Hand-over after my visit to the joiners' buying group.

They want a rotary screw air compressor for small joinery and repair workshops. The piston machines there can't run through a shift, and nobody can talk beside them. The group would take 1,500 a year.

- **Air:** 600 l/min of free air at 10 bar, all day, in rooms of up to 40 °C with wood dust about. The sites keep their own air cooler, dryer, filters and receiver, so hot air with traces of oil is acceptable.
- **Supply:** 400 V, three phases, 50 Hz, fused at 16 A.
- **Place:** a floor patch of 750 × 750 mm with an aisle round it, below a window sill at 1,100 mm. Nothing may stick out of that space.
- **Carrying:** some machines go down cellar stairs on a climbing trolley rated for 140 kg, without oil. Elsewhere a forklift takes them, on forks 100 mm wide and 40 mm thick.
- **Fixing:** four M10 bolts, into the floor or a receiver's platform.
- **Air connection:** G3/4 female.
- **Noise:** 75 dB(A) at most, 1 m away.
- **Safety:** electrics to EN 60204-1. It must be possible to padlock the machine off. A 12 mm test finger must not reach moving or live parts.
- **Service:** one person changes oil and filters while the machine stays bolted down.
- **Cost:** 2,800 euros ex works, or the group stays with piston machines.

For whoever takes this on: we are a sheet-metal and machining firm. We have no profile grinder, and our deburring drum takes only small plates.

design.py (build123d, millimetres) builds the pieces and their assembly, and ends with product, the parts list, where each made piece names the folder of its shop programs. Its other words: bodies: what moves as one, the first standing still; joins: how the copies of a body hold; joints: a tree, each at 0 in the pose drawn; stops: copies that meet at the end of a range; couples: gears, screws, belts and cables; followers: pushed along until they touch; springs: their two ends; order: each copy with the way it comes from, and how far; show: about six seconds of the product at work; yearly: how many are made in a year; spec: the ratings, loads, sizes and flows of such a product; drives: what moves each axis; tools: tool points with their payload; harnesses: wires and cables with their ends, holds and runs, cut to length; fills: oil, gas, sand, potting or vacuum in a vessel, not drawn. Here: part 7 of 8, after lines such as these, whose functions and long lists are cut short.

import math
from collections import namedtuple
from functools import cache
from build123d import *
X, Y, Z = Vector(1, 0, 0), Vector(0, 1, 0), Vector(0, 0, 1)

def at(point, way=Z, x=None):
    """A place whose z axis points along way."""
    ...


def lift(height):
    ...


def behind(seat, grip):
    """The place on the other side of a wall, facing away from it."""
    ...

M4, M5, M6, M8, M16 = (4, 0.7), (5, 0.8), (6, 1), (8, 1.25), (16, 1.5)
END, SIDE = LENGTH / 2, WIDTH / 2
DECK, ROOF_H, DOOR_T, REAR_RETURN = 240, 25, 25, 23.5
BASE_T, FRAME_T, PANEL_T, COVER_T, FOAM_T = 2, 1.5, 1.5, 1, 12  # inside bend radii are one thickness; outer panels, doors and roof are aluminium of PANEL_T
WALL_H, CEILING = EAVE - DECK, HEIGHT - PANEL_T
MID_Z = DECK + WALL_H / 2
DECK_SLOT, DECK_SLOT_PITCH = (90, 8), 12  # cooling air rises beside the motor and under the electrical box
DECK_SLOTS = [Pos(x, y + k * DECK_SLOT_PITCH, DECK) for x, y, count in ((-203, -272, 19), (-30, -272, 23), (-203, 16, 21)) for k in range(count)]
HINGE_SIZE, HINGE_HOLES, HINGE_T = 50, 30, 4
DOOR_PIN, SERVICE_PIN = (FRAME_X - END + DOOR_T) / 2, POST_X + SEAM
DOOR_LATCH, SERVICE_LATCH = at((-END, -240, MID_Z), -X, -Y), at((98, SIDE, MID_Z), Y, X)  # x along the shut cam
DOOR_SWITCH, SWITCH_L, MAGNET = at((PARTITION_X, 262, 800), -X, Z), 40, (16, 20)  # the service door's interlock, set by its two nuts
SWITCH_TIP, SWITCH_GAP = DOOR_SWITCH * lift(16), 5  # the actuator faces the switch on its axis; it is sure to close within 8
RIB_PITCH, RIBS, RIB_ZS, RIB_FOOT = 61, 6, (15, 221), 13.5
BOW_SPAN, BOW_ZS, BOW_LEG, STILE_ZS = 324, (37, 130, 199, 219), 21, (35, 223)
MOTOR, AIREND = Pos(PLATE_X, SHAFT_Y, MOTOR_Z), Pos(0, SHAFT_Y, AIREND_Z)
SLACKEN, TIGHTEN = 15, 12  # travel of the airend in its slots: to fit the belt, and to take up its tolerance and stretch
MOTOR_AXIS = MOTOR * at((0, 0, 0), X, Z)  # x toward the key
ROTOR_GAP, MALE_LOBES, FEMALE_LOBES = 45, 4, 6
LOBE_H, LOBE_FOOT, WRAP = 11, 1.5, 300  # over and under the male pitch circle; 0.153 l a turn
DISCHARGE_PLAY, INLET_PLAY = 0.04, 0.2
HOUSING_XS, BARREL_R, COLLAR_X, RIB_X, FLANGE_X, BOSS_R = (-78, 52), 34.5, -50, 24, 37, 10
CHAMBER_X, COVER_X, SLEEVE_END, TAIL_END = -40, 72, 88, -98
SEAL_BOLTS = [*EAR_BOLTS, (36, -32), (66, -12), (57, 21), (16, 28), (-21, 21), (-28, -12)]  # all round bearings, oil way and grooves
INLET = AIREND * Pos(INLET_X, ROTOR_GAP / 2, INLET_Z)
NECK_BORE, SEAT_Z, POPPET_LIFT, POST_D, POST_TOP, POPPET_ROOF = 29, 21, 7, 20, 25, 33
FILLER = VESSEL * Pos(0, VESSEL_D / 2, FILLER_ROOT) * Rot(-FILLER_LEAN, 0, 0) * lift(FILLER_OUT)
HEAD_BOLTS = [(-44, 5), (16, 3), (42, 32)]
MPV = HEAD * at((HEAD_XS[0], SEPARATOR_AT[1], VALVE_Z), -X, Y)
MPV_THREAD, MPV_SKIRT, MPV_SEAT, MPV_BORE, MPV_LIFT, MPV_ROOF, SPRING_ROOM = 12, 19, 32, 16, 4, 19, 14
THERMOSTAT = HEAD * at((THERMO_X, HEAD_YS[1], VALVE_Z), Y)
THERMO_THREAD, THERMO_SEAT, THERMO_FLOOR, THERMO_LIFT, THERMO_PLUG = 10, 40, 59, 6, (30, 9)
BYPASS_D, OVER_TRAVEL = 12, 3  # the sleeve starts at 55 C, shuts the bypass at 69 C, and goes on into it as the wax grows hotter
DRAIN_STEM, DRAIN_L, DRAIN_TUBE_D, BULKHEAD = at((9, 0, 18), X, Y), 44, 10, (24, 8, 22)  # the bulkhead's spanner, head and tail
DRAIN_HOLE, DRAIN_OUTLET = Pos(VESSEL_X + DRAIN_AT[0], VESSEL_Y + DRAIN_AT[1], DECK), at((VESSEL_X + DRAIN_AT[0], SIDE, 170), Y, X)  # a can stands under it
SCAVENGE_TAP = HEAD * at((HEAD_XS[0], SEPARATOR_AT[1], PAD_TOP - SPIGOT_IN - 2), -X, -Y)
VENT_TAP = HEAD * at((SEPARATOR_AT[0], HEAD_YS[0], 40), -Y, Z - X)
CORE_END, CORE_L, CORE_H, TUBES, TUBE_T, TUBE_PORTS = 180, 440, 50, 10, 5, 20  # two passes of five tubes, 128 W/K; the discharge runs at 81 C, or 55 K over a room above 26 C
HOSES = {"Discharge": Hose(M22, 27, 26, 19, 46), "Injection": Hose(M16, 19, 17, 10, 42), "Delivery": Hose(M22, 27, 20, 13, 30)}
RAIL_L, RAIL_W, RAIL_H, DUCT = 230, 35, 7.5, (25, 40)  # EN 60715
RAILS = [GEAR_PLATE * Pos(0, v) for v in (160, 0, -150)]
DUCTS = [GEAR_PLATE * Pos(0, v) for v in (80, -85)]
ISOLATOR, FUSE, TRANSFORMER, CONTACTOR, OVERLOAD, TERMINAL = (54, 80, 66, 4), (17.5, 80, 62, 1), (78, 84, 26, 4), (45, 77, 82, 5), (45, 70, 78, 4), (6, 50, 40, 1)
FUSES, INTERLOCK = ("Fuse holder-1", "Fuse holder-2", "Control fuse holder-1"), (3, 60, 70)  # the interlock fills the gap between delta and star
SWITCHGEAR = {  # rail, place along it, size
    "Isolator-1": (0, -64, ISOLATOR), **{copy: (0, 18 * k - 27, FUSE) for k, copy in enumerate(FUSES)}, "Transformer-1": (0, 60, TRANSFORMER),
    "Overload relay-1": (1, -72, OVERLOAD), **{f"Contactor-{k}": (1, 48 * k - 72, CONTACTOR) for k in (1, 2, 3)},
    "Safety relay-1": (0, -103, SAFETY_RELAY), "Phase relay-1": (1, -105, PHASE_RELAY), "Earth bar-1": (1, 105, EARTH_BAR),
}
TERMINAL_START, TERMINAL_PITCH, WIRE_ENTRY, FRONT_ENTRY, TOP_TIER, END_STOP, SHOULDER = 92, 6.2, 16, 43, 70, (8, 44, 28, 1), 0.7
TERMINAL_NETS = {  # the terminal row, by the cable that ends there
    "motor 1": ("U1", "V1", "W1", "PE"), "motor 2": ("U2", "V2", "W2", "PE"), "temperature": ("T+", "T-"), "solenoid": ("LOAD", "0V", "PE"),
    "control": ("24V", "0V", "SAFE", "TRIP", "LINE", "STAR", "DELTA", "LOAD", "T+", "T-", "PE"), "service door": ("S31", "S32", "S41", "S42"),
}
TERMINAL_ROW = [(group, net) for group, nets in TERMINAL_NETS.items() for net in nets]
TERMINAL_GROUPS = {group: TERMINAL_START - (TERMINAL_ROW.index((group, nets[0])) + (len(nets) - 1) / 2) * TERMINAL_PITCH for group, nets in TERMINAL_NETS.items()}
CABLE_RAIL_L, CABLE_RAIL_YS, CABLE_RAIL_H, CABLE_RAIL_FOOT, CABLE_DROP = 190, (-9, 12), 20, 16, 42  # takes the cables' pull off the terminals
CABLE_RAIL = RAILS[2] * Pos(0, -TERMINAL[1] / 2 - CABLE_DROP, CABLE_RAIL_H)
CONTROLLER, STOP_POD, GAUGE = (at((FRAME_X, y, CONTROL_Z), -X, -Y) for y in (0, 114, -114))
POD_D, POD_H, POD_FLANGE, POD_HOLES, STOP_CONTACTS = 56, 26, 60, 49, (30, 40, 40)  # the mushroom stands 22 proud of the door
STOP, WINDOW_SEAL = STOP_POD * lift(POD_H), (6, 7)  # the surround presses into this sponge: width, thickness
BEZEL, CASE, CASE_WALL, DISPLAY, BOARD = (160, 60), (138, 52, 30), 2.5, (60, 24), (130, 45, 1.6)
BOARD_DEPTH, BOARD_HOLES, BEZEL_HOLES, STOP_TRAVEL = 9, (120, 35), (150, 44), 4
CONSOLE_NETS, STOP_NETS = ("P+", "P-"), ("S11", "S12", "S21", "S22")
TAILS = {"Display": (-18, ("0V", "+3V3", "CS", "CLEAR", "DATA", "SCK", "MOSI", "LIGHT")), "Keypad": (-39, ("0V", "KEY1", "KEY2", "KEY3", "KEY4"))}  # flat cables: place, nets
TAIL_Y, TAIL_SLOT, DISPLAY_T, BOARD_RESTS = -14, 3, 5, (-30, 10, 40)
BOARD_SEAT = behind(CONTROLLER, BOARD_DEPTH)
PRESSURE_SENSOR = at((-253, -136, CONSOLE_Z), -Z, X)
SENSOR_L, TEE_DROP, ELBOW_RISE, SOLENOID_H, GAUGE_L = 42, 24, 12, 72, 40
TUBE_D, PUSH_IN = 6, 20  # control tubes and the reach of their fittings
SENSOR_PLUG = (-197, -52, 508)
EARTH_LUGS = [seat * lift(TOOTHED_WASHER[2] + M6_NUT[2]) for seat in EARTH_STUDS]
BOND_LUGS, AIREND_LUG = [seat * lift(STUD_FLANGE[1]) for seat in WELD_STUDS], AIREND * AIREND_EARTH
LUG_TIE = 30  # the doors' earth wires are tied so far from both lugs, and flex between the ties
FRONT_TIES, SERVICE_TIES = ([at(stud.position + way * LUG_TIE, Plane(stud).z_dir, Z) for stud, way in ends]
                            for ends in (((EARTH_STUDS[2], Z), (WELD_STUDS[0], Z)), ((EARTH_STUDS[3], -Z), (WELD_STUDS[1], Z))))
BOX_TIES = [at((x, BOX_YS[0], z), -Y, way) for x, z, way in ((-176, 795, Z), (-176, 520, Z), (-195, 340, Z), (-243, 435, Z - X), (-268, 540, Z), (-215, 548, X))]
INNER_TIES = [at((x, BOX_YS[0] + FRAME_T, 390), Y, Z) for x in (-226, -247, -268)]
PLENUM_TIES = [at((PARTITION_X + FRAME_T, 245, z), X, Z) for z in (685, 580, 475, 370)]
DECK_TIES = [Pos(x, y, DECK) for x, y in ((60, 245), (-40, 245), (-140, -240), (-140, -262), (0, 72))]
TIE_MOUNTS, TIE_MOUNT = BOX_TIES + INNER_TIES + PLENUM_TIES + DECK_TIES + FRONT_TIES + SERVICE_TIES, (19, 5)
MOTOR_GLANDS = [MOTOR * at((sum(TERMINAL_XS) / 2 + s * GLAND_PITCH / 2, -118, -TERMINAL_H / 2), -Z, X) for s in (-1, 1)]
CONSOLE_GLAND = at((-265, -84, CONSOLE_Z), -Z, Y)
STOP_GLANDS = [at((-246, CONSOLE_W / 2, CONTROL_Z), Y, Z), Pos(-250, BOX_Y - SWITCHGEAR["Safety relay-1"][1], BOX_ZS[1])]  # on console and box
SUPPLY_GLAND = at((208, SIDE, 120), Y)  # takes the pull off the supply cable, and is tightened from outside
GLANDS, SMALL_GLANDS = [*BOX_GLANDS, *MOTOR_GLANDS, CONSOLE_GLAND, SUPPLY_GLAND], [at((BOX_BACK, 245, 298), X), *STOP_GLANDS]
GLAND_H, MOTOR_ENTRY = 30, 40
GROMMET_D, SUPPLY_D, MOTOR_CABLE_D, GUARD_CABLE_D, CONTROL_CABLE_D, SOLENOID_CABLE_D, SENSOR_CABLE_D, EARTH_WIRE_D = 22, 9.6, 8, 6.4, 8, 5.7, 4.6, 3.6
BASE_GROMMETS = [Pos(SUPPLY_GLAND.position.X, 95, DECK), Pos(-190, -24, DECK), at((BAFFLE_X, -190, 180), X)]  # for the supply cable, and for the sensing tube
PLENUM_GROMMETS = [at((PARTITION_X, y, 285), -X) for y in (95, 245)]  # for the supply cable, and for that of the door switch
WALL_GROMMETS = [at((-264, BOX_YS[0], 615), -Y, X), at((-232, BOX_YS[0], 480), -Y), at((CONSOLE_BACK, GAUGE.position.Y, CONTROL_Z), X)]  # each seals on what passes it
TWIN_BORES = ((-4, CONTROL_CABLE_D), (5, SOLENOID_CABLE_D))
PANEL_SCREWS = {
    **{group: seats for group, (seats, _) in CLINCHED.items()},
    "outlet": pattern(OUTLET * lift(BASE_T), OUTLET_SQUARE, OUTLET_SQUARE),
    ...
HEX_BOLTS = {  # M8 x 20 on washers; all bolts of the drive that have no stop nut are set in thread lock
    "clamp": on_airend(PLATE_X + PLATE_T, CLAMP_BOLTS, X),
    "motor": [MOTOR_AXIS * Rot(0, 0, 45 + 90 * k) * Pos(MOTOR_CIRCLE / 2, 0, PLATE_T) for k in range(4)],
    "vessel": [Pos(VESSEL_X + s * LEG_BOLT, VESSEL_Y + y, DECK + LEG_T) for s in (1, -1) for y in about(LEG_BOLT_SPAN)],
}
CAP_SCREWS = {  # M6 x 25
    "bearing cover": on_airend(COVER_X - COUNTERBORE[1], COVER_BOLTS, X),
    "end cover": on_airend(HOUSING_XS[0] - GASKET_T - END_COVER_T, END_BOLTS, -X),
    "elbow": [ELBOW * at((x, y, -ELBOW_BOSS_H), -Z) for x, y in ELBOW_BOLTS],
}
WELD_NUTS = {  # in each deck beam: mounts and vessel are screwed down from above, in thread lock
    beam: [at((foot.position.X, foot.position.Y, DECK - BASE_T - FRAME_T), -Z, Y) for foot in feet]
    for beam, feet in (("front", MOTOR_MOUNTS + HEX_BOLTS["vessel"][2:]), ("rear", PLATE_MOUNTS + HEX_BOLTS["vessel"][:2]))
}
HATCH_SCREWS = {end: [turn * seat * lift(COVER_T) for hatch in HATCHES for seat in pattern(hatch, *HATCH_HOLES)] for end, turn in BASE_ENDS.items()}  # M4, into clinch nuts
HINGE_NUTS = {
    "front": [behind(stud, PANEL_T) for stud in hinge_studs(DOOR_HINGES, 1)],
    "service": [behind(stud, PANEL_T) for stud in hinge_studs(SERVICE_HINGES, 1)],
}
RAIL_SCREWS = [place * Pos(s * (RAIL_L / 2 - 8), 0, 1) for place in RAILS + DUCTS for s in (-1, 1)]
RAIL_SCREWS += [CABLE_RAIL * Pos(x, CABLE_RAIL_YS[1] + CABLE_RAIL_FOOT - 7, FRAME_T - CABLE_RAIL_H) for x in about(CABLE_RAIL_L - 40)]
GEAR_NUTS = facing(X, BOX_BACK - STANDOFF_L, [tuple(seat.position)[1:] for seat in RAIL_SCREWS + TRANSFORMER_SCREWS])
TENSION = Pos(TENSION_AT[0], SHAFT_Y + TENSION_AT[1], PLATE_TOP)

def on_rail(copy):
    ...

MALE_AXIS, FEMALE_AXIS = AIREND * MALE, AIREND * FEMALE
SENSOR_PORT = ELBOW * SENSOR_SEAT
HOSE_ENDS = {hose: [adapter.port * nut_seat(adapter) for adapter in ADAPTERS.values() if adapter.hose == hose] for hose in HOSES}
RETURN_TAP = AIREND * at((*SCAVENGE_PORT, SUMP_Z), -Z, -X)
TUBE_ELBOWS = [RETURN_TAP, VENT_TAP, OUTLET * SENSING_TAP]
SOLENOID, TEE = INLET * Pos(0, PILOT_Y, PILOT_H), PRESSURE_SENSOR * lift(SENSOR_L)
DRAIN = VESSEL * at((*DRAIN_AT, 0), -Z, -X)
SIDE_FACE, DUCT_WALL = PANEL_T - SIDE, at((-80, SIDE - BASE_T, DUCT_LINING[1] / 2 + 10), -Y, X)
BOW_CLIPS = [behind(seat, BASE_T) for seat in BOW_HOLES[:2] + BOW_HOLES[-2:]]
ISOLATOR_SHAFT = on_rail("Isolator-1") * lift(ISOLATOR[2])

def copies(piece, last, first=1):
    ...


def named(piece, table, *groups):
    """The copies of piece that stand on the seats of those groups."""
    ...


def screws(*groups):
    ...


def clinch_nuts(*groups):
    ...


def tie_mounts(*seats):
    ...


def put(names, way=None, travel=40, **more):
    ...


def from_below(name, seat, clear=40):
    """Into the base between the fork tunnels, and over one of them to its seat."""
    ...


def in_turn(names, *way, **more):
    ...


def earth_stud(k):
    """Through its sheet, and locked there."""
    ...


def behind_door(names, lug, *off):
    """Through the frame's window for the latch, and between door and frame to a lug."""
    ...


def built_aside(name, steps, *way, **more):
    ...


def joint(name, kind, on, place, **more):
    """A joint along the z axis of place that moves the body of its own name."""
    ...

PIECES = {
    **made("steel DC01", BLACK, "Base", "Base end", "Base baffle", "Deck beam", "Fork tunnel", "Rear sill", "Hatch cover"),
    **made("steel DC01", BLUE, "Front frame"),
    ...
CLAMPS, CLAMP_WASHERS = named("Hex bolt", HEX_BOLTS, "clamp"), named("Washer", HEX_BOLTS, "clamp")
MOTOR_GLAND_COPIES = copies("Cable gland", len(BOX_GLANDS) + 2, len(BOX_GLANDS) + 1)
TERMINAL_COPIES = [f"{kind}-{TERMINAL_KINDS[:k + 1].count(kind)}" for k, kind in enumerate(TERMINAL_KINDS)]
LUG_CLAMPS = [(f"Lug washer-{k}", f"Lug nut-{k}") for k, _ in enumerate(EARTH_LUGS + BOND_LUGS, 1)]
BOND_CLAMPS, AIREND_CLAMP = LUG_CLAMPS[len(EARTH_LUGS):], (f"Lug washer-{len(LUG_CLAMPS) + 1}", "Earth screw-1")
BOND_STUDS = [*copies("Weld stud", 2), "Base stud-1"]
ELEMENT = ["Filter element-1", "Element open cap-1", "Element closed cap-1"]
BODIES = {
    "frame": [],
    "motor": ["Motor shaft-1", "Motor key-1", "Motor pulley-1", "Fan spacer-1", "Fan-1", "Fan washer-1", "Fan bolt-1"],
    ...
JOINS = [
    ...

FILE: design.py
    *([mount, sheet, "glue"] for mount, sheet in zip(tie_mounts(*FRONT_TIES, *SERVICE_TIES), ("Front frame-1", "Front door-1", "Electrical box-1", "Service door-1"))),
]

UNSCREWED, UNCLAMPED = 11 * 360, {f"clamp bolt {k}": 360 for k in (1, 2, 3)}
PANEL_FREE = {f"panel screw {k}": UNSCREWED for k in (1, 2)}
JOINTS = [
    joint("motor", "hinge", "frame", MOTOR_AXIS),
    joint("airend", "slide", "frame", AIREND, range=[-SLACKEN, TIGHTEN], after=UNCLAMPED, holds_by=[CLAMP_WASHERS[0], "Drive plate-1"]),
    joint("male rotor", "hinge", "airend", MALE_AXIS),
    joint("female rotor", "hinge", "airend", FEMALE_AXIS),
    joint("tension nut", "screw", "airend", TENSION, pitch=M8[1], range=[-TIGHTEN * 360 / M8[1], SLACKEN * 360 / M8[1]], after=UNCLAMPED, holds_by=["Tension nut-1", "Tension stud-1"]),
    *(joint(f"clamp bolt {k}", "screw", "airend", seat, pitch=1.25, range=[0, 13 * 360], comes_out=True) for k, seat in enumerate(HEX_BOLTS["clamp"], 1)),
    joint("inlet valve", "slide", "airend", INLET, range=[-POPPET_LIFT, 0], holds_by="load"),
    joint("pressure valve", "slide", "frame", MPV, range=[0, MPV_LIFT], holds_by="load"),
    joint("check valve", "slide", "pressure valve", MPV, range=[-MPV_LIFT, 0], after={"pressure valve": MPV_LIFT}, holds_by="load"),
    joint("thermostat", "slide", "frame", THERMOSTAT, range=[-THERMO_LIFT - OVER_TRAVEL, 0], holds_by="load"),
    joint("drain", "hinge", "frame", DRAIN * DRAIN_STEM, range=[0, 90], holds_by=["Drain handle-1", "Drain valve-1"]),
    joint("emergency stop", "slide", "frame", STOP, range=[-STOP_TRAVEL, 0], holds_by=["Emergency stop button-1", "Emergency stop body-1"]),
    joint("main switch", "hinge", "frame", ISOLATOR_SHAFT, range=[0, 90], holds_by=["Isolator shaft-1", "Isolator-1"]),
    joint("front door", "hinge", "frame", at((DOOR_PIN, SIDE + HINGE_T, MID_Z), -Z), range=[0, 180], after={"front latch": -90}, holds_by="hand"),
    joint("front latch", "hinge", "front door", behind(DOOR_LATCH, 0), range=[-90, 0], holds_by=["Latch spindle-1", "Latch housing-1"]),
    joint("service door", "hinge", "frame", Pos(SERVICE_PIN, SIDE + HINGE_T, MID_Z), range=[0, 180], after={"service latch": 90}, holds_by="hand"),
    joint("service latch", "hinge", "service door", SERVICE_LATCH, range=[0, 90], holds_by=["Latch spindle-2", "Latch housing-2"]),
    *(joint(f"panel screw {k}", "screw", "frame", seat, pitch=1, range=[0, UNSCREWED], comes_out=True) for k, seat in enumerate(PANEL_SCREWS["side"], 1)),
    joint("side panel", "turn-slide", "frame", at((-END, -SIDE, MID_Z), -Y), about=-Z, range={"slide": [0, 60], "turn": [0, 170]}, comes_out=True, after={**PANEL_FREE, "side panel.slide": 60}),
]

BASE_WALLS = ((1, "rear", X), (2, "front", -X))
BASE_STEPS = [
    put("Base-1"),
    *(step for k, beam in ((2, "rear"), (1, "front")) for step in built_aside(f"{beam} beam", [put(f"Deck beam-{k}"), put(named("Weld nut", WELD_NUTS, beam), -Z)], -X, 400)),
    put("Base baffle-1", X, 260),
    *(step for k, end, out in BASE_WALLS for step in built_aside(f"{end} wall", [put(f"Base end-{k}"), put(named("Hatch nut", HATCH_SCREWS, end), -out)], out)),
    *(from_below(nut, behind(seat, 0)) for group in ("frame foot", "partition foot") for nut, seat in zip(clinch_nuts(group), PANEL_SCREWS[group])),
    *built_aside("rear sill", [put("Rear sill-1"), put(clinch_nuts("rear foot"), -X)], Z), put(copies("Fork tunnel", 2), -Z, 80), put("Base stud-1", Z), from_below("Duct lining-1", DUCT_WALL, 30),
    put(["Supply grommet-1", "Base grommet-1", "Drain grommet-1", *tie_mounts(*DECK_TIES)], Z), put("Base grommet-2", X),
    put(["Cable gland-7", "Drain bulkhead-1"], Y), from_below("Gland nut-5", behind(SUPPLY_GLAND, BASE_T)), from_below("Bulkhead nut-1", behind(DRAIN_OUTLET, BASE_T)), put("Drain plug-1", Y),
    *built_aside("grid", [put(copies("Grid bow", len(BOW_ZS))), put(copies("Grid rib", RIBS), -Y), put("Grid stile-1", -X), put("Grid stile-2", X)], -Y),
    *(from_below(f"Push-on clip-{k}", seat) for k, seat in enumerate(BOW_CLIPS, 1)), put("Intake mat-1", Z, 230),
    *built_aside("outlet", [put("Outlet socket-1"), put("Outlet flange-1", -Y), put("Tube elbow-3", -X), put("Outlet adapter-1", Y)], Y, 240), put(screws("outlet"), -Y),
]
ELECTRIC_STEPS = [
    *built_aside("front frame", [
        put("Front frame-1"), put(clinch_nuts("roof front"), -Z), put(copies("Bezel nut", 8) + copies("Lid standoff", 4) + copies("Box seal", 2), X),
        put([*copies("Post nut", 8), *copies("Peg grommet", 2), "Post lining-1"], -Y)], Z),
    put(screws("frame foot"), Z), put("Pressure gauge-1", -X, 50), put("Gauge nut-1", X, 50),
    *built_aside("console", [
        put("Console-1"), put([*clinch_nuts("console"), "Console grommet-1"], X), put(["Pressure sensor-1", "Cable gland-6"], -Z), put(["Sensor nut-2", "Gland nut-4"], Z), *earth_stud(2),
        put("Small gland-2", Y), put("Gland nut-7", -Y), put("Tube tee-1", -Z)], X, 70),
    put(screws("console"), -X),
    *built_aside("electrical box", [
        put("Electrical box-1"), put(clinch_nuts("box") + copies("Standoff", 4), X), *(step for k in (1, 4, 5, 6) for step in earth_stud(k)),
        put([*copies("Cable gland", 2), "Twin grommet-1", "Sensor grommet-1", *copies("Blind grommet", 2), *tie_mounts(*BOX_TIES)], -Y), put(tie_mounts(*INNER_TIES), Y), put(tie_mounts(SERVICE_TIES[0]), X),
        put(copies("Gland nut", 2), Y), put("Small gland-1", X), put("Gland nut-6", -X), put(["Cable gland-3", "Small gland-3"], Z), put(["Gland nut-3", "Gland nut-8"], -Z)], X, 80),
    put(screws("box"), -X), *earth_stud(3), put(tie_mounts(FRONT_TIES[0]), -X),
    *built_aside("gear plate", [
        put("Gear plate-1"), put(copies("Gear plate nut", len(GEAR_NUTS)), X),
        put([*copies("DIN rail", 3), "Upper duct-1", "Lower duct-1", "Cable rail-1"], -X), put(copies("Rail screw", len(RAIL_SCREWS)), -X, 60),
        put(["Isolator-1", "Isolator shaft-1"], -X), put(["Transformer-1", "Transformer coil-1"], -X), put(copies("Transformer screw", 4), -X, 100),
        put([*FUSES, *copies("Contactor", 3), "Overload relay-1", "Safety relay-1", "Phase relay-1", "Earth bar-1", *TERMINAL_COPIES[::2]], -X), put(TERMINAL_COPIES[1::2], -X, 50),
        put(["Interlock-1", *copies("End stop", 2)], -X, 90)], -X, 130),
    put(screws("gear plate"), -X, 130), *in_turn(LUG_CLAMPS[5], path=[-X * 60, Y * 8, -X * 70]),
    *built_aside("controller", [put("Controller case-1"), put("Display-1", X), put("Controller board-1", X), put(copies("Board screw", 4), X), put("Keypad-1", -X)], -X),
    *built_aside("stop pod", [put("Stop pod-1"), put(["Emergency stop body-1", "Emergency stop button-1"], -X), put("Stop contact block-1", X, 50)], -X), put(copies("Bezel screw", 8), -X, 60),
]
AIREND_STEPS = [
    put("Rotor housing-1"), put(["Injection jet-1", "Bearing jet-1"], -Z, 60), put("Gallery plug-1", -X), put("Gallery plug-2", -Z), put(["Gallery plug-3", "Idle valve-1"], Y),
    put([*copies("Dowel", 2), "Face seal-1", "Gallery O-ring-1"], X),
    *built_aside("rotor pair", [put("Male rotor-1"), put("Female rotor-1", X, 100, lead=-360 * (HOUSING_XS[1] - CHAMBER_X - DISCHARGE_PLAY - INLET_PLAY) * FEMALE_LOBES / (WRAP * MALE_LOBES), at=FEMALE_AXIS.position)], X, 150),
    *built_aside("bearing cover", [put("Bearing cover-1"), put("Bearing jet-2", -X), put(copies("Seal dowel", 2), X)], X, 70), put(named("Cap screw", CAP_SCREWS, "bearing cover"), X),
    put(["Drive bearing inner-1", "Drive bearing outer-1"], X, 60), put(["Idler bearing inner-1", "Idler bearing outer-1"], X), put("Circlip-1", X),
    *(put([f"Radial bearing inner-{k}", f"Radial bearing outer-{k}"], -X, 50) for k in (1, 2)), put(copies("Rotor shim", 2), -X),
    *(put([f"Thrust bearing inner-{k}", f"Thrust bearing outer-{k}"], -X) for k in (1, 2)), put(copies("Thrust spacer", 2), -X),
    *(put([f"Thrust bearing inner-{k}", f"Thrust bearing outer-{k}"], -X) for k in (3, 4)), put(copies("Lock nut", 2) + copies("Wave spring", 2), -X),
    put("End gasket-1", -X), put("End cover-1", -X), put(named("Cap screw", CAP_SCREWS, "end cover"), -X),
    put("Seal sleeve-1", X, 50), put("Seal gasket-1", X, 50), *built_aside("seal cover", [put("Seal cover-1"), put("Shaft seal-1", -X)], X, 50), put(copies("Seal cover screw", len(SEAL_BOLTS)), X),
    *built_aside("outlet elbow", [put("Outlet elbow-1"), put(["Elbow O-ring-1", "Riser adapter-1"], Z), put("Temperature sensor-1", -X)], -Z, 130), put(named("Cap screw", CAP_SCREWS, "elbow"), -Z),
    put("Tube elbow-1", -Z), put("Injection elbow-1", -Z),
    put("Inlet O-ring-1", Z), put("Inlet guide-1", Z), put("Sealing ball-1", Y), put("Inlet spring-1", Z),
    *built_aside("inlet poppet", [put("Inlet poppet-1"), put("Inlet seal-1", Z)], Z), put("Inlet O-ring-2", Z), put("Inlet dome-1", Z), put([*copies("Inlet screw", 4), "Solenoid valve-1"], Z),
]
DRIVE_STEPS = [
    put(copies("Rubber mount", 4), Z), put(copies("Motor post", 2), Z),
    *built_aside("drive", [
        put("Plate foot-1"), put("Drive plate-1", Z), put(["Motor case-1", "Motor shaft-1"], -X, 100), put(named("Washer", HEX_BOLTS, "motor"), X), put(named("Hex bolt", HEX_BOLTS, "motor"), X),
        put(MOTOR_GLAND_COPIES, -Z)], Z),
    put(copies("Nut M8", 2), Z),
    *(put(name, path=[[0, 0, rise], [0, 40 * s, 0], [0, 0, 300]]) for k, s in ((1, -1), (2, 1)) for name, rise in ((f"Large washer-{k + 1}", 2), (f"Foot bolt-{k}", 25.4))),
    *built_aside("airend", AIREND_STEPS, path=[[-62, 0, 0], [0, -300, 0]]), put(CLAMP_WASHERS, X), put(CLAMPS, X), put("Tension stud-1", Z, 90), put("Tension nut-1", Z),
    put("Motor key-1", Z, 20), put("Rotor key-1", Y, 20),
    put(["Motor pulley-1", "Airend pulley-1"], X, 70), put("Large washer-1", X), put("Pulley bolt-1", X), put("Belt-1", in_place="wound"), put("Fan spacer-1", X),
    *built_aside("air filter", [put("Filter bowl-1"), put("Filter snorkel-1", -X), put("Hose clip-1", -Z), put(ELEMENT, Z, 80), put("Filter lid-1", Z)], Z),
]
VESSEL_STEPS = [
    *built_aside("vessel", [
        put("Vessel top-1"), put(["Swirl tube-1", "Dip tube-1", "Vortex finder-1"], -Z), put("Sump baffle-1", -Z, 200), put("Vessel shell-1", -Z, 340),
        put("Sight socket-1", Y), put("Filler neck-1", Plane(FILLER).z_dir, 60), put("Vessel floor-1", -Z),
        put(copies("Vessel leg", 2), -Z), put(["Drain valve-1", "Drain handle-1"], -Z), put(["Sight glass-1", "Sight window-1"], Y), put("Filler plug-1", Plane(FILLER).z_dir),
        put(["Safety valve-1", "Vessel adapter-1", *copies("Port O-ring", 2)], Z),
        *built_aside("separator head", [
            put("Separator head-1"), put(copies("Head plug", 2), X), put(["Separator spigot-1", "Filter spigot-1", *copies("Pipe union", 2)], Z),
            *built_aside("check poppet", [put("Check poppet-1"), put("Check seal-1", X)], -X), put("Check spring-1", -X),
            *built_aside("valve piston", [put("Valve piston-1"), put("Piston O-ring-1", -X)], -X), put("Valve spring-1", -X),
            *built_aside("valve cap", [put("Valve cap-1"), put("Cap O-ring-1", X)], -X, 50),
            put("Thermostat spring-1", Y, 70),
            *built_aside("thermostat", [put("Thermostat plug-1"), put("Plug O-ring-1", -Y), put(["Wax pin-1", "Wax element-1"], -Y), put("Thermostat sleeve-1", -Y)], Y, 50),
            put(["Scavenge valve-1", "Feed elbow-1"], -X), put("Tube elbow-2", -Y), put("Delivery elbow-1", -Y)], Z, 110),
        put(copies("Head screw", len(HEAD_BOLTS)), Z, 80), put(["Oil separator-1", "Oil filter-1"], Z, 60)], Z),
    put(named("Washer", HEX_BOLTS, "vessel"), Z), put(named("Hex bolt", HEX_BOLTS, "vessel"), Z), put(copies("Oil pipe", 2), Z),
    put(copies("Discharge fitting", 2), Z), put("Injection fitting-1", path=[Plane(HOSE_ENDS["Injection"][0]).z_dir * 20, Y * 80, X * END]), put("Injection fitting-2", path=[-Z * 20, Y * 50, X * 40, Y * 100]),
    put("Delivery fitting-1", -Z), from_below("Delivery fitting-2", HOSE_ENDS["Delivery"][1], 20), put("Hose grommet-1", Z), put("Hose grommet-2", X),
]
COOLING_STEPS = [
    *built_aside("partition", [
        put("Partition-1"), put(clinch_nuts("side"), Y), put(clinch_nuts("rear side"), -Y), put(clinch_nuts("roof middle"), -Z), put(clinch_nuts("pulley cover"), -X),
        put(["Large plenum grommet-1", "Small plenum grommet-1", "Door switch-1"], -X), put("Sensor nut-3", -X), put(["Sensor nut-1", *tie_mounts(*PLENUM_TIES)], X),
        *built_aside("cooler", [
            put("Cooler cheek-1"), *(put(f"Cooler {layer}-{k}", X) for k in range(1, TUBES + 1) for layer in ("fin", "tube")), put(f"Cooler fin-{TUBES + 1}", X), put("Cooler cheek-2", X),
            put("Header plate-1", Y), put("Header plate-2", -Y), put("Port tank-1", Y), put("Return tank-1", -Y), put(copies("Cooler stub", 2), -X)], X, 50),
        put(screws("cooler"), -X), put(copies("Cooler nut", 4), path=[[20, 0, 0], [0, 0, 40]]),
        put(copies("Cooler seal", 2), Z), put(copies("Pipe union", 4, 3), -X)], X, 80),
    *(step for clamp, way in zip(LUG_CLAMPS, (-Y, -Z)) for step in in_turn(clamp, path=[way * 20, X * 45, -Y * SIDE])), *in_turn(AIREND_CLAMP, path=[-X * 20, -Y * SIDE]),
    put(screws("partition foot"), Z), put("Pulley cover-1", X), put(screws("pulley cover"), X), put("Fan-1", X, 70), put("Fan washer-1", X), put("Fan bolt-1", X, 80),
    *built_aside("duct floor", [put("Duct floor-1"), put(clinch_nuts("floor front"), X), put(clinch_nuts("floor rear"), -X)], -Z), put(screws("floor front"), -X), put(screws("floor rear"), X),
    *(step for k, end, out in BASE_WALLS for step in in_turn((copies("Hatch cover", 2 * k, 2 * k - 1), named("Hatch screw", HATCH_SCREWS, end)), out)),
]
CANOPY_STEPS = [  # latch cams, hinge nuts, earth wires and their nuts go on with the doors open; here the doors stay shut
    put(["Front door seal-1", "Window seal-1", "Lid seal-1"], -X), put("Service door seal-1", path=[[-10, 0, 0], [0, 60, 0]]),
    *built_aside("box lid", [put("Box lid-1"), put(["Handle bezel-1", "Isolator knob-1"], -X), put("Handle nut-1", X)], -X), put(screws("box lid"), -X),
    *built_aside("rear panel", [put("Rear panel-1"), put(copies("Roof standoff", 2), -Z), put("Rear lining-1", -X), put("Plenum lining-2", -Y)], path=[[0, 14, 0], [200, 0, 0]]),
    put(screws("rear side"), Y), put(screws("rear foot"), X),
    *built_aside("front door", [
        put("Front door-1"), put("Weld stud-1", X), put(tie_mounts(FRONT_TIES[1]), X), put("Window surround-1", path=[[4, 0, 0], [0, 0, -20], [40, 0, 0]]), put(["Latch housing-1", "Latch spindle-1"], -X), put("Latch nut-1", X),
        *(put([f"Hinge fixed leaf-{k}", f"Hinge moving leaf-{k}"], Y) for k in (1, 2)), put(named("Hinge nut", HINGE_NUTS, "front"), -Y)], -X, 60),
    put(copies("Hinge screw", 4), Y), put("Latch cam-1", path=[[40, 0, 0], [0, -120, 0]]),
    *built_aside("service door", [
        put("Service door-1"), put(["Weld stud-2", "Magnet bracket-1"], -Y), put("Door magnet-1", X), put("Magnet screw-1", -X),
        put(["Door lining-1", *tie_mounts(SERVICE_TIES[1])], -Y), put(["Latch housing-2", "Latch spindle-2"], Y), put("Latch nut-2", -Y),
        *(put([f"Hinge fixed leaf-{k}", f"Hinge moving leaf-{k}"], Y) for k in (3, 4)), put(named("Hinge nut", HINGE_NUTS, "service"), -Y)], Y, 50),
    put(copies("Hinge screw", 8, 5), Y), put("Latch cam-2", path=[[0, -3, 0], [-62, 0, 0], [0, 0, 400]]),
    *behind_door(LUG_CLAMPS[2], EARTH_LUGS[2], -X * 12, -Y * 15, X * 12), *behind_door(BOND_CLAMPS[0], BOND_LUGS[0], X * 12),
    *in_turn((*LUG_CLAMPS[4], *LUG_CLAMPS[3]), path=[X * 15, Z * WALL_H]), *in_turn(BOND_CLAMPS[1], path=[-Y * 20, Z * WALL_H]), *in_turn(BOND_CLAMPS[2], Z),
    *built_aside("roof", [put("Roof-1"), put(["Exhaust lining-1", "Roof lining-1"], -Z)], Z), put(screws("roof front", "roof middle", "roof rear"), Z),
    *built_aside("side panel", [put("Side panel-1"), put(copies("Panel peg", 2), Y), put(["Side lining-1", "Plenum lining-1"], Y)], -Y), put(screws("side"), -Y),
]


def end_on(copy, by, place, **more):
    return {"on": copy, "by": by, "at": place.position, "out": Plane(place).z_dir, **more}


def sensor_plug(out, mate):
    return {"by": "Mini-Fit 2x1", "at": SENSOR_PLUG, "out": out, "row": X, "mates": mate}


def board_end(ref):
    return {"board": "Controller board-1", "ref": ref}


def tail(name, ref, after, depth, length):
    """A unit's flat cable, from that depth under the board through its slot."""
    x, nets = TAILS[name]
    bends = [(BOARD_SEAT * Pos(x, TAIL_Y + y, BOARD[2] + z)).position for y, z in ((0, 0), (3, 3))]
    return lead(name, after, f"FFC {len(nets)}-way 1.0 pitch", end_on(f"{name}-1", "lead", BOARD_SEAT * Pos(x, TAIL_Y, -depth), row=-Y, pitch=1), [length, *bends], board_end(ref), colour="white")


def terminal_end(group, side=-1):
    """Under the terminals of that cable, or over them if side is 1."""
    row = [k for k, (owner, _) in enumerate(TERMINAL_ROW) if owner == group]
    middle = RAILS[2] * at((TERMINAL_GROUPS[group], side * TERMINAL[1] / 2, RAIL_H + WIRE_ENTRY), Y * side)
    return end_on(TERMINAL_COPIES[row[len(row) // 2]], "ferrule", middle, row=Y, pitch=TERMINAL_PITCH)


def gear_end(copy, side, over_rail=WIRE_ENTRY):
    width, height, _, poles = SWITCHGEAR[copy][2]
    return end_on(copy, "ferrule", on_rail(copy) * at((0, side * height / 2, over_rail), Y * side), row=Y, pitch=width / poles)


def dressed(first, last, *points, spare=2):
    """Wires bent by hand between two stops of the panel's loom."""
    start, end = (PANEL_ENDS[stop]["at"] + PANEL_ENDS[stop]["out"] * END_L[PANEL_ENDS[stop]["by"]] if stop in PANEL_ENDS else BREAKOUTS[stop]["at"] for stop in (first, last))
    length = sum((b - a).length for a, b in zip((start, *points), (*points, end)))
    return {"via": [first, round(length) + spare, *points, last], "dressed": True}


def poles(nets, first, last, size, amps, order=(1, 2, 3)):
    return [[net, f"{first}.{k}", f"{last}.{pin}", size, amps] for k, (net, pin) in enumerate(zip(nets, order), 1)]


def chain(net, *pins, size="0.75 mm2 600 V red", amps=1.3):
    """Control wires share the ducts with the mains, and are insulated for its voltage (EN 60204-1)."""
    return [[net, a, b, size, amps] for a, b in zip(pins, pins[1:])]


def in_gland(number, kind="Cable"):
    grip = {"Cable": GLANDS, "Small": SMALL_GLANDS}[kind][number - 1] * lift(GLAND_H / 2)
    return {"by": f"{kind} gland-{number}", "at": grip.position, "along": Plane(grip).z_dir}


def in_grommet(copy, seat):
    return {"by": copy, "at": (seat * lift(-1)).position, "along": Plane(seat).z_dir}


def tie(copy, place):
    return {"tie": copy, "at": place.position, "along": Plane(place).x_dir}


def tied(seat, d, side=0):
    """On a tie mount; two cables that share one lie on sides -1 and 1 of its middle."""
    return tie(*tie_mounts(seat), seat * Pos(0, side * d / 2, TIE_MOUNT[1] + d / 2))


def on_deck(x, bar, turn):
    """A motor cable's tie round a bar between the deck's slots."""
    return tie("Base-1", Pos(x, DECK_SLOTS[bar].position.Y + DECK_SLOT_PITCH / 2, DECK + MOTOR_CABLE_D / 2) * Rot(0, 0, turn))


def relieved(group, d):
    """The last stretch of a cable: its tie on the cable rail, and the length up to its ferrules."""
    return tie("Cable rail-1", CABLE_RAIL * Pos(TERMINAL_GROUPS[group], 0, d / 2) * Rot(0, 0, 90)), CABLE_DROP - END_L["ferrule"]


def laid(first, way, last):
    """One run between two ends; way lists free lengths, points and holds."""
    holds = {f"hold {k}": stop for k, stop in enumerate(way) if isinstance(stop, dict)}
    return {"holds": holds, "runs": [[first, *(f"hold {k}" if isinstance(stop, dict) else stop for k, stop in enumerate(way)), last]]}


def lead(name, after, kind, first, way, last, cores=(), colour="grey", **more):
    """One cable or tube."""
    pins = {"cores": [[net, str(k), str(k), *rest] for k, (net, *rest) in enumerate(cores, 1)]} if cores else {}
    return {"name": name, "after": after, "ends": {"a": first, "b": last}, **laid("a", way, "b"), "cables": [{"kind": f"{kind} {colour}", "colour": colour, "from": "a", "to": "b", **pins, **more}]}


def cores_of(nets, colours, amps):
    return [(net, "green-yellow", 0) if net == "PE" else (net, colour, amps) for net, colour in zip(nets, (*colours, None))]


def bond(name, k, out, way, back):
    """The earth wire from a stud of the box to weld stud k."""
    ends = {end: end_on(copy, "ring M6", at(lug.position, leaves), row=Plane(lug).z_dir)
            for end, copy, lug, leaves in (("box", f"Earth stud-{k + 2}", EARTH_LUGS[k + 1], out), ("sheet", BOND_STUDS[k - 1], BOND_LUGS[k - 1], back))}
    return {"name": name, "after": "Latch cam-2", "ends": ends, **laid("box", way, "sheet"), "wires": [["PE", "box.1", "sheet.1", "2.5 mm2 flex green-yellow"]]}


def over_hinge(ties, *loop):
    """The way of a door's earth wire: from its lug to a tie, the loop, and the same again."""
    short = LUG_TIE - END_L["ring M6"] + 2
    return [short, tied(ties[0], EARTH_WIRE_D), *loop, tied(ties[1], EARTH_WIRE_D), short]


def control_tube(name, first, way, last, colour="black", kind="PTFE hose 6x3"):
    """Thick-walled PTFE, good for 16 bar at the 110 C of the trip, wherever an end is hot."""
    return lead(name, PIPED, kind, end_on(first[0], "fitting", first[1]), way, end_on(last[0], "fitting", last[1]), colour=colour, d=TUBE_D)


def hose(name, way, colour):
    """A finished hose of HNBR, for 40 bar and 135 C; its swivel nuts go onto the two adapters."""
    _, af, d, bore, ferrule = HOSES[name]
    first, last = (end_on(f"{name} fitting-{k}", "fitting", seat * lift(af + ferrule)) for k, seat in enumerate(HOSE_ENDS[name], 1))
    return lead(f"{name} hose", f"{name} fitting-2", f"compressor hose DN{bore}", first, way, last, colour=colour, d=d)


PIPED, GEAR_IN, PHASES = "@partition", screws("gear plate")[0], ("brown", "black", "grey")
MAINS, CROSSED, CROSSING = ("L1", "L2", "L3"), ("L1", "L3", "L2"), (1, 3, 2)  # on a clockwise supply the motor turns anticlockwise, seen on its shaft, as airend and fan need
CODE = ("white", "brown", "green", "yellow", "grey", "pink", "blue", "red", "black", "violet", "orange")
CONTROL_CORES = list(enumerate(cores_of(TERMINAL_NETS["control"], CODE, 0.8), 1))
STOP_CORES = list(enumerate(cores_of(STOP_NETS, CODE, 0.03), 1))
END_L = {"ferrule": 5, "ring M6": 13}
ELBOW_MOUTH = at((PUSH_IN, 0, ELBOW_RISE), X)
LOOM_Z, DUCT_TURN, POWER, FEEDER = RAIL_H + WIRE_ENTRY, RAIL_L / 2 + 12, "1.5 mm2 black", "2.5 mm2 black"
GEAR_NAMES = dict(zip(("isolator", "fuse 1", "fuse 2", "fuse 3", "transformer", "overload", "line", "delta", "star", "safety", "phase", "earth"), SWITCHGEAR))
PANEL_ENDS = {
    **{f"{name} {where}": gear_end(copy, side) for name, copy in GEAR_NAMES.items() for where, side in (("top", 1), ("foot", -1)) if side < 0 or name not in ("isolator", "safety")},
    **{group: terminal_end(group, 1) for group in TERMINAL_NETS},
    "star point": gear_end(GEAR_NAMES["star"], 1, FRONT_ENTRY),
    "safety contacts": gear_end(GEAR_NAMES["safety"], -1, FRONT_ENTRY), "safety door": gear_end(GEAR_NAMES["safety"], -1, TOP_TIER),
    "stud": end_on("Earth stud-6", "ring M6", at(EARTH_LUGS[5].position, -Z), row=-X),
}
BRANCHES = {  # duct and place along it: the ends that leave the loom there
    (0, -DUCT_TURN): ("safety contacts", "safety door"), (0, -100): ("safety foot", "phase top"), (0, -68): ("isolator foot", "overload top"),
    (0, -27): ("fuse 1 foot", "line top"), (0, -9): ("fuse 2 foot",), (0, 16): ("fuse 3 foot", "delta top"), (0, 65): ("transformer foot", "star top"), (0, 102): ("earth top",), (0, DUCT_TURN): ("stud",),
    (1, 102): ("earth foot",), (1, 80): ("star foot", "motor 1"), (1, 60): ("motor 2",), (1, 40): ("temperature",), (1, 20): ("delta foot", "solenoid"), (1, -20): ("line foot", "control"),
    (1, -68): ("overload foot", "service door", "phase foot"),
}
DETOURS = {end: [(DUCTS[duct] * Pos(*spot)).position] for end, duct, spot in (
    ("safety contacts", 0, (4 - DUCT_TURN, 18, 44)), ("safety door", 0, (-DUCT_TURN, 4, 62)), ("phase foot", 1, (-100, 4, LOOM_Z)))}
BREAKOUTS = {f"branch {k}": {"at": (DUCTS[duct] * Pos(along, 0, LOOM_Z)).position, "along": Y} for k, (duct, along) in enumerate(BRANCHES)}
DUCT_LINK = [(DUCTS[1] * Pos(DUCT_TURN, 0, LOOM_Z)).position]

# Supply: 3 x 400 V + PE, 11 A, fused 16 A on site; "Supply" 4x2.5 to the isolator.
# Control: 24 V AC, 2.6 A, from the 63 VA transformer behind two primary fuses and one secondary fuse; its 0V is bonded to the earth bar, so that an earth fault blows that fuse.
# Motor with its fan: 5.5 kW, 10.2 A (5.9 A a winding), by the line, star and delta contactors and the overload relay; "Motor 1" and "Motor 2" 4x1.5.
# Solenoid valve: 24 V, 0.4 A, by the controller's LOAD relay; "Solenoid" 3x0.75.
# Temperature sensor: Pt1000, 1 mA, to the controller's T input; "Sensor", a plug pair, "Temperature" 2x0.34, then "Control" 12x0.34.
# Controller board: 24 V, 0.1 A, by "Control"; it feeds the display (3.3 V) and reads the keypad by their flat cables.
# Pressure sensor: 4-20 mA, to the controller's P input; "Console".
# Emergency stop ("Stop" 4x0.75) and service door switch ("Service door" 4x0.75): two channels each, 30 mA, to the safety relay. Its two contacts break the coils' feed (24V to SAFE)
# and their return (RETURN to 0V), and close again only when the mirror contacts of all three contactors have (CHECK); the controller then waits for its start key.
# The overload relay (SAFE to COOL) and the phase sequence relay (COOL to TRIP) lie in series behind it, and feed the controller's relays: coils and solenoid, 0.8 A, and 2.3 A at pull-in.
HARNESSES = [
    lead("Supply", PIPED, "4x2.5 cable", {"by": "open", "at": (SUPPLY_GLAND * lift(GLAND_H + 15)).position, "out": -Y},
         [30, in_gland(7), 305, (208, 190, 122), (208, 108, 172), in_grommet("Supply grommet-1", BASE_GROMMETS[0]), 109, (196, 95, 272), (165, 95, 286),
          in_grommet("Large plenum grommet-1", PLENUM_GROMMETS[0]), 143, tied(DECK_TIES[4], SUPPLY_D),
          450, (-90, 66, 258), (-140, 20, 300), (-160, -20, 370), (-176, -20, 450), tied(BOX_TIES[1], SUPPLY_D),
          282, tied(BOX_TIES[0], SUPPLY_D), 370, (-176, -5, 860), (-178, 60, 895), (-192, 140, 912), (-222, 190, 888), in_gland(3), 66],
         gear_end("Isolator-1", 1, FRONT_ENTRY), cores_of((*MAINS, "PE"), PHASES, 11)),
    *(lead(f"Motor {k}", "@drive", "4x1.5 cable", end_on("Motor case-1", "screw", MOTOR_GLANDS[k - 1] * lift(-MOTOR_ENTRY), row=X, pitch=3.5), way,
           terminal_end(f"motor {k}"), cores_of(TERMINAL_NETS[f"motor {k}"], PHASES, 5.9)) for k, way in (
        (1, [53, in_gland(4), 150, (-60, -248, 282), (-100, -243, 254), tied(DECK_TIES[2], MOTOR_CABLE_D), 130, (-180, -225, 247), on_deck(-204, 10, 95),
             140, (-210, -85, 274), in_gland(2), 111, (-206, 34, 304), *relieved("motor 1", MOTOR_CABLE_D)]),
        (2, [53, in_gland(5), 195, (-22, -256, 280), (-90, -262, 251), tied(DECK_TIES[3], MOTOR_CABLE_D), 88, (-182, -251, 247), on_deck(-208, 4, 115), 76, on_deck(-226, 10, 100),
             143, (-242, -85, 274), in_gland(1), 160, (-236, 40, 295), (-206, 72, 310), *relieved("motor 2", MOTOR_CABLE_D)]))),
    {"name": "Sensor", "after": "@airend",
     "ends": {"sensor": end_on("Temperature sensor-1", "lead", SENSOR_PORT * lift(10)), "plug": sensor_plug(Z, "Temperature.a")},
     "runs": [{"via": ["sensor", 110, (-203, -98, 572), (-199, -58, 552), "plug"], "cover": "twisted"}],
     "wires": poles(TERMINAL_NETS["temperature"], "sensor", "plug", "0.34 mm2 silicone red", 0.001)},
    lead("Temperature", "@airend", "2x0.34 cable", sensor_plug(-Z, "Sensor.plug"),
         [170, (-186, -44, 466), (-168, -38, 492), (-182, -32, 532), tied(BOX_TIES[5], SENSOR_CABLE_D, -1),
          275, (-252, -28, 526), (-273, -40, 480), (-274, -48, 435), (-256, -46, 412), (-236, -40, 445), in_grommet("Sensor grommet-1", WALL_GROMMETS[1]),
          110, (-230, 12, 455), tied(INNER_TIES[0], SENSOR_CABLE_D),
          180, (-224, 8, 345), (-222, 50, 316), (-206, 90, 318), *relieved("temperature", SENSOR_CABLE_D)],
         terminal_end("temperature"), cores_of(TERMINAL_NETS["temperature"], CODE, 0.001)),

    lead("Solenoid", PIPED, "3x0.75 cable", end_on("Solenoid valve-1", "lead", SOLENOID * at((0, 31, 23), -Z)),
         [365, (6, -18, 690), (-45, -21, 612), (-120, -27, 567), (-176, -30, 556), tied(BOX_TIES[5], SOLENOID_CABLE_D, 1),  # holds it off the hot airend
          140, (-248, -30, 558), (-268, -52, 586), (-262, -36, 613), in_grommet("Twin grommet-1", WALL_GROMMETS[0] * Pos(TWIN_BORES[1][0], 0)),
          250, (-252, 18, 585), (-247, 4, 470), tied(INNER_TIES[1], SOLENOID_CABLE_D),
          210, (-246, 12, 338), (-238, 66, 310), (-208, 104, 313), *relieved("solenoid", SOLENOID_CABLE_D)],
         terminal_end("solenoid"), cores_of(TERMINAL_NETS["solenoid"], ("brown", "blue"), 0.4)),
    {"name": "Control", "after": GEAR_IN,
     "ends": {"board": board_end("J1"), "jacket": {"by": "strip", "at": behind(CONSOLE_GLAND, 16).position, "along": Z}, "terminals": terminal_end("control")},
     "holds": {"gland": in_gland(6), "grommet": in_grommet("Twin grommet-1", WALL_GROMMETS[0] * Pos(TWIN_BORES[0][0], 0)),
               "tie": tied(INNER_TIES[2], CONTROL_CABLE_D), "rail": relieved("control", CONTROL_CABLE_D)[0]},
     "runs": [["board", 140, (-238, -45, 895), (-246, -78, 900), "jacket", 31, "gland", 260, (-270, -80, 740), (-270, -62, 645), "grommet", 255, (-270, 24, 580), (-268, 6, 470), "tie",
               268, (-266, 20, 335), (-250, 88, 296), (-208, 145, 305), "rail", relieved("control", CONTROL_CABLE_D)[1], "terminals"]],
     "cables": [{"kind": "12x0.34 cable grey", "colour": "grey", "from": "jacket", "to": "terminals", "cores": [[net, str(k), str(k), colour, amps] for k, (net, colour, amps) in CONTROL_CORES]}],
     "wires": [[net, f"board.{k}", f"jacket.{k}", f"0.34 mm2 {colour}", amps] for k, (net, colour, amps) in CONTROL_CORES]},
    tail("Display", "J3", "Controller board-1", BOARD_DEPTH - DISPLAY_T, 16), tail("Keypad", "J4", "Keypad-1", BOARD_DEPTH + CASE_WALL, 24),
    lead("Service door", PIPED, "4x0.75 cable", end_on("Door switch-1", "lead", behind(SWITCH_TIP, SWITCH_L)),
         [149, (181, 259, 780), (158, 249, 735), *(stop for seat in PLENUM_TIES[:-1] for stop in (tied(seat, GUARD_CABLE_D), 107)), tied(PLENUM_TIES[-1], GUARD_CABLE_D),
          128, (166, 245, 320), (160, 245, 292), in_grommet("Small plenum grommet-1", PLENUM_GROMMETS[1]), 84, tied(DECK_TIES[0], GUARD_CABLE_D), 102, tied(DECK_TIES[1], GUARD_CABLE_D),
          125, (-88, 245, 272), in_gland(1, "Small"), 120, (-192, 234, 299), (-198, 208, 312), *relieved("service door", GUARD_CABLE_D)],
         terminal_end("service door"), cores_of(TERMINAL_NETS["service door"], CODE, 0.03)),
    {"name": "Stop", "after": GEAR_IN,
     "ends": {"block": end_on("Stop contact block-1", "ferrule", behind(STOP, CASE_WALL + STOP_CONTACTS[2]), row=Z, pitch=9),
              "jacket": {"by": "strip", "at": behind(STOP_GLANDS[0], 12).position, "along": -Y}, "relay": gear_end("Safety relay-1", 1, TOP_TIER)},
     "holds": {"console": in_gland(2, "Small"), "box": in_gland(3, "Small")},
     "runs": [["block", 85, (-248, 100, 872), (-238, 112, 893), "jacket", 27, "console", 110, (-248, 226, 872), "box", 61, "relay"]],
     "cables": [{"kind": "4x0.75 cable grey", "colour": "grey", "from": "jacket", "to": "relay", "cores": [[net, str(k), str(k), colour, amps] for k, (net, colour, amps) in STOP_CORES]}],
     "wires": [[net, f"block.{k}", f"jacket.{k}", f"0.75 mm2 {colour}", amps] for k, (net, colour, amps) in STOP_CORES]},
    {"name": "Panel", "after": "@gear plate", "ends": PANEL_ENDS, "holds": BREAKOUTS,
     "runs": [*(dressed(f"branch {k}", end, *DETOURS.get(end, ())) for k, ends in enumerate(BRANCHES.values()) for end in ends),
              *(dressed(f"branch {k}", f"branch {k + 1}", *(DUCT_LINK if a != b else ())) for k, ((a, _), (b, _)) in enumerate(zip(BRANCHES, list(BRANCHES)[1:]))),
              *(dressed(f"fuse {k} top", "transformer top", *(PANEL_ENDS[end]["at"] + Z * (36 - 5 * k) for end in (f"fuse {k} top", "transformer top")), spare=-1) for k in (1, 2, 3)),
              dressed("star top", "star point", *(PANEL_ENDS[end]["at"] + Z * 19 for end in ("star top", "star point")), spare=-6)],
     "wires": [
         *poles(MAINS, "isolator foot", "line top", FEEDER, 11, CROSSING), *poles(CROSSED, "line top", "delta top", POWER, 5.9), *poles(CROSSED, "delta top", "phase top", POWER, 0.02, CROSSING),
         *poles(("U", "V", "W"), "line foot", "overload top", POWER, 5.9), *poles(TERMINAL_NETS["motor 1"], "overload foot", "motor 1", POWER, 5.9),
         *poles(TERMINAL_NETS["motor 2"], "motor 2", "star foot", POWER, 5.9), *poles(TERMINAL_NETS["motor 2"], "star foot", "delta foot", POWER, 5.9, (2, 3, 1)),
         *poles(["STAR POINT"] * 2, "star top", "star point", POWER, 5.9, (2, 3)),
         *(["PE", pin, f"earth {way}", "2.5 mm2 green-yellow", 0] for pin, way in (
             ("isolator foot.4", "top.4"), ("stud.1", "top.1"), ("transformer foot.4", "top.3"), ("motor 1.4", "foot.3"), ("motor 2.4", "foot.4"))),
         ["0V>PE", "transformer foot.1", "earth top.2", "1.5 mm2 green-yellow", 0],
         *(wire for k in (1, 2) for wire in ([f"L{k}", f"isolator foot.{k}", f"fuse {k} foot.1", POWER, 0.2], [f"P{k}", f"fuse {k} top.1", f"transformer top.{k}", POWER, 0.2])),
         *chain("SECONDARY", "transformer top.4", "fuse 3 top.1"), *chain("24V", "fuse 3 foot.1", "safety foot.1", "safety contacts.1", "control.1"),
         *chain("0V", "transformer foot.1", "safety foot.2", "safety contacts.2", "control.2", "solenoid.2"), *chain("RETURN", "safety foot.4", "star foot.4", "delta foot.4", "line foot.4"),
         *poles(TERMINAL_NETS["service door"], "service door", "safety door", "0.75 mm2 600 V red", 0.03, (1, 2, 3, 4)),
         *(wire for k, pins in enumerate((("safety contacts.3", "line top.5"), ("line foot.5", "delta foot.5"), ("delta top.5", "star top.5"), ("star foot.5", "safety contacts.4")), 1)
           for wire in chain(f"CHECK{k}", *pins, amps=0.03)),
         *chain("SAFE", "safety foot.3", "overload top.4", "control.3"), *chain("COOL", "overload foot.4", "phase foot.1"), *chain("TRIP", "phase foot.2", "control.4"),
         *chain("LINE", "control.5", "line top.4"), *chain("STAR", "control.6", "star top.4"), *chain("DELTA", "control.7", "delta top.4"),
         *chain("LOAD", "control.8", "solenoid.1"), *chain("T+", "control.9", "temperature.1", amps=0.001), *chain("T-", "control.10", "temperature.2", amps=0.001)]},
    {"name": "Console", "after": GEAR_IN,
     "ends": {"board": board_end("J2"), "pressure": end_on("Pressure sensor-1", "lead", behind(PRESSURE_SENSOR, 14))},
     "runs": [{"via": ["board", 170, (-236, -64, 906), (-238, -110, 910), (-250, -140, 895), "pressure"], "cover": "twisted"}],
     "wires": [[net, f"board.{k}", f"pressure.{k}", f"0.25 mm2 {colour}", 0.02] for k, (net, colour) in enumerate(zip(CONSOLE_NETS, ("brown", "white")), 1)]},
    {"name": "Earth", "after": PIPED,
     "ends": {"box": end_on("Earth stud-1", "ring M6", at(EARTH_LUGS[0].position, X), row=-Y), "console": end_on("Earth stud-2", "ring M6", at(EARTH_LUGS[1].position, X), row=-Z),
              "airend": end_on("Earth screw-1", "ring M6", at(AIREND_LUG.position, Y), row=-X)},
     "runs": [["console", 260, (-200, -35, 822), (-188, -24, 780), (-192, -20, 700), (-215, -20, 658), "box"], ["box", 275, (-238, -26, 625), (-222, -42, 590), (-150, -58, 580), (-92, -56, 610), "airend"]],
     "wires": [["PE", "console.1", "box.1", "2.5 mm2 green-yellow"], ["PE", "box.1", "airend.1", "2.5 mm2 silicone green-yellow"]]},  # its lug is as hot as the discharge
    bond("Front door earth", 1, Z, over_hinge(FRONT_TIES, 135, (-300, 250, 913)), Z), bond("Service door earth", 2, -Z, over_hinge(SERVICE_TIES, 235, (-120, 256, 550)), Z),
    bond("Base earth", 3, -Z, [125, (-148, 270, 265)], -X),
    control_tube("Scavenge tube", ("Scavenge valve-1", SCAVENGE_TAP * ELBOW_MOUTH), [390, (-135, 20, 704), (-172, -50, 690), (-172, -120, 662), (-130, -150, 625), (-88, -151, 594)],
                 ("Tube elbow-1", RETURN_TAP * ELBOW_MOUTH), "white"),
    control_tube("Vent tube", ("Solenoid valve-1", SOLENOID * lift(SOLENOID_H)), [485, (12, -47, 880), (-20, -35, 926), (-75, 5, 934), (-120, 42, 885), (-140, 50, 795), (-115, 50, 742)],
                 ("Tube elbow-2", VENT_TAP * ELBOW_MOUTH)),
    control_tube("Sensing tube", ("Tube elbow-3", TUBE_ELBOWS[2] * ELBOW_MOUTH),
                 [147, (180, -203, 188), in_grommet("Base grommet-2", BASE_GROMMETS[2]), 402, (-60, -120, 175), (-168, -40, 182), in_grommet("Base grommet-1", BASE_GROMMETS[1]),
                  103, tied(BOX_TIES[2], TUBE_D), 113, tied(BOX_TIES[3], TUBE_D), 113, tied(BOX_TIES[4], TUBE_D), 265, (-272, -60, 600), (-262, -120, 690)],
                 ("Tube tee-1", TEE * lift(TEE_DROP + PUSH_IN)), "blue"),
    control_tube("Gauge tube", ("Tube tee-1", TEE * at((PUSH_IN, 0, TEE_DROP), X)), [190, (-180, -125, 829), (-222, -114, 881)], ("Pressure gauge-1", behind(GAUGE, GAUGE_L)), kind="PA hose 6x4"),
    lead("Drain tube", "@vessel", "PA hose 10x7", end_on("Drain valve-1", "fitting", DRAIN * lift(DRAIN_L)), [145, (-72, 185, 238), (-72, 212, 190)],
         end_on("Drain bulkhead-1", "fitting", behind(DRAIN_OUTLET, BULKHEAD[2])), colour="black", d=DRAIN_TUBE_D),
    hose("Discharge", [530, (-128, -82, 850), (-75, 21, 912), (-22, 124, 865)], "blue"),
    hose("Injection", [430, (-122, -12, 468), (-140, 75, 448), (-138, 172, 495)], "blue"),
    hose("Delivery", [940, (-80, 36, 240), (-36, 30, 138), (105, 10, 100), (212, -62, 146)], "black"),
]


def spring_between(copy, place, spring, first, second):
    return {"copy": copy, "from": [first, place.position], "to": [second, (place * lift(spring[-1])).position]}


product = {
    "name": "Belt-driven oil-injected screw air compressor, 5.5 kW, 10 bar",
    "yearly": 1500,
    "pieces": PIECES,
    "bodies": BODIES,
    "joins": JOINS,
    "joints": JOINTS,
    "stops": [
        *({"joint": "airend", "at": end, "between": [CLAMPS[0], "Drive plate-1"]} for end in (-SLACKEN, TIGHTEN)),
        {"joint": "inlet valve", "at": 0, "between": ["Inlet seal-1", "Inlet dome-1"]}, {"joint": "inlet valve", "at": -POPPET_LIFT, "between": ["Inlet poppet-1", "Inlet guide-1"]},
        {"joint": "pressure valve", "at": MPV_LIFT, "between": ["Valve piston-1", "Valve cap-1"]},
        {"joint": "thermostat", "at": -THERMO_LIFT - OVER_TRAVEL, "between": ["Thermostat sleeve-1", "Separator head-1"]}, {"joint": "thermostat", "at": 0, "between": ["Wax element-1", "Thermostat plug-1"]},
    ],
    "couples": [
        {"follows": "male rotor", "drive": "motor", "between": ["Airend pulley-1", "Motor pulley-1"], "belt": "Belt-1"},
        {"follows": "female rotor", "drive": "male rotor", "ratio": -MALE_LOBES / FEMALE_LOBES, "between": ["Female rotor-1", "Male rotor-1"]},
    ],
    "followers": [{"joint": "airend", "between": ["Tension nut-1", "Drive plate-1"], "toward": -1}],  # unclamped, it hangs on the tension nut by its weight and the belt's pull
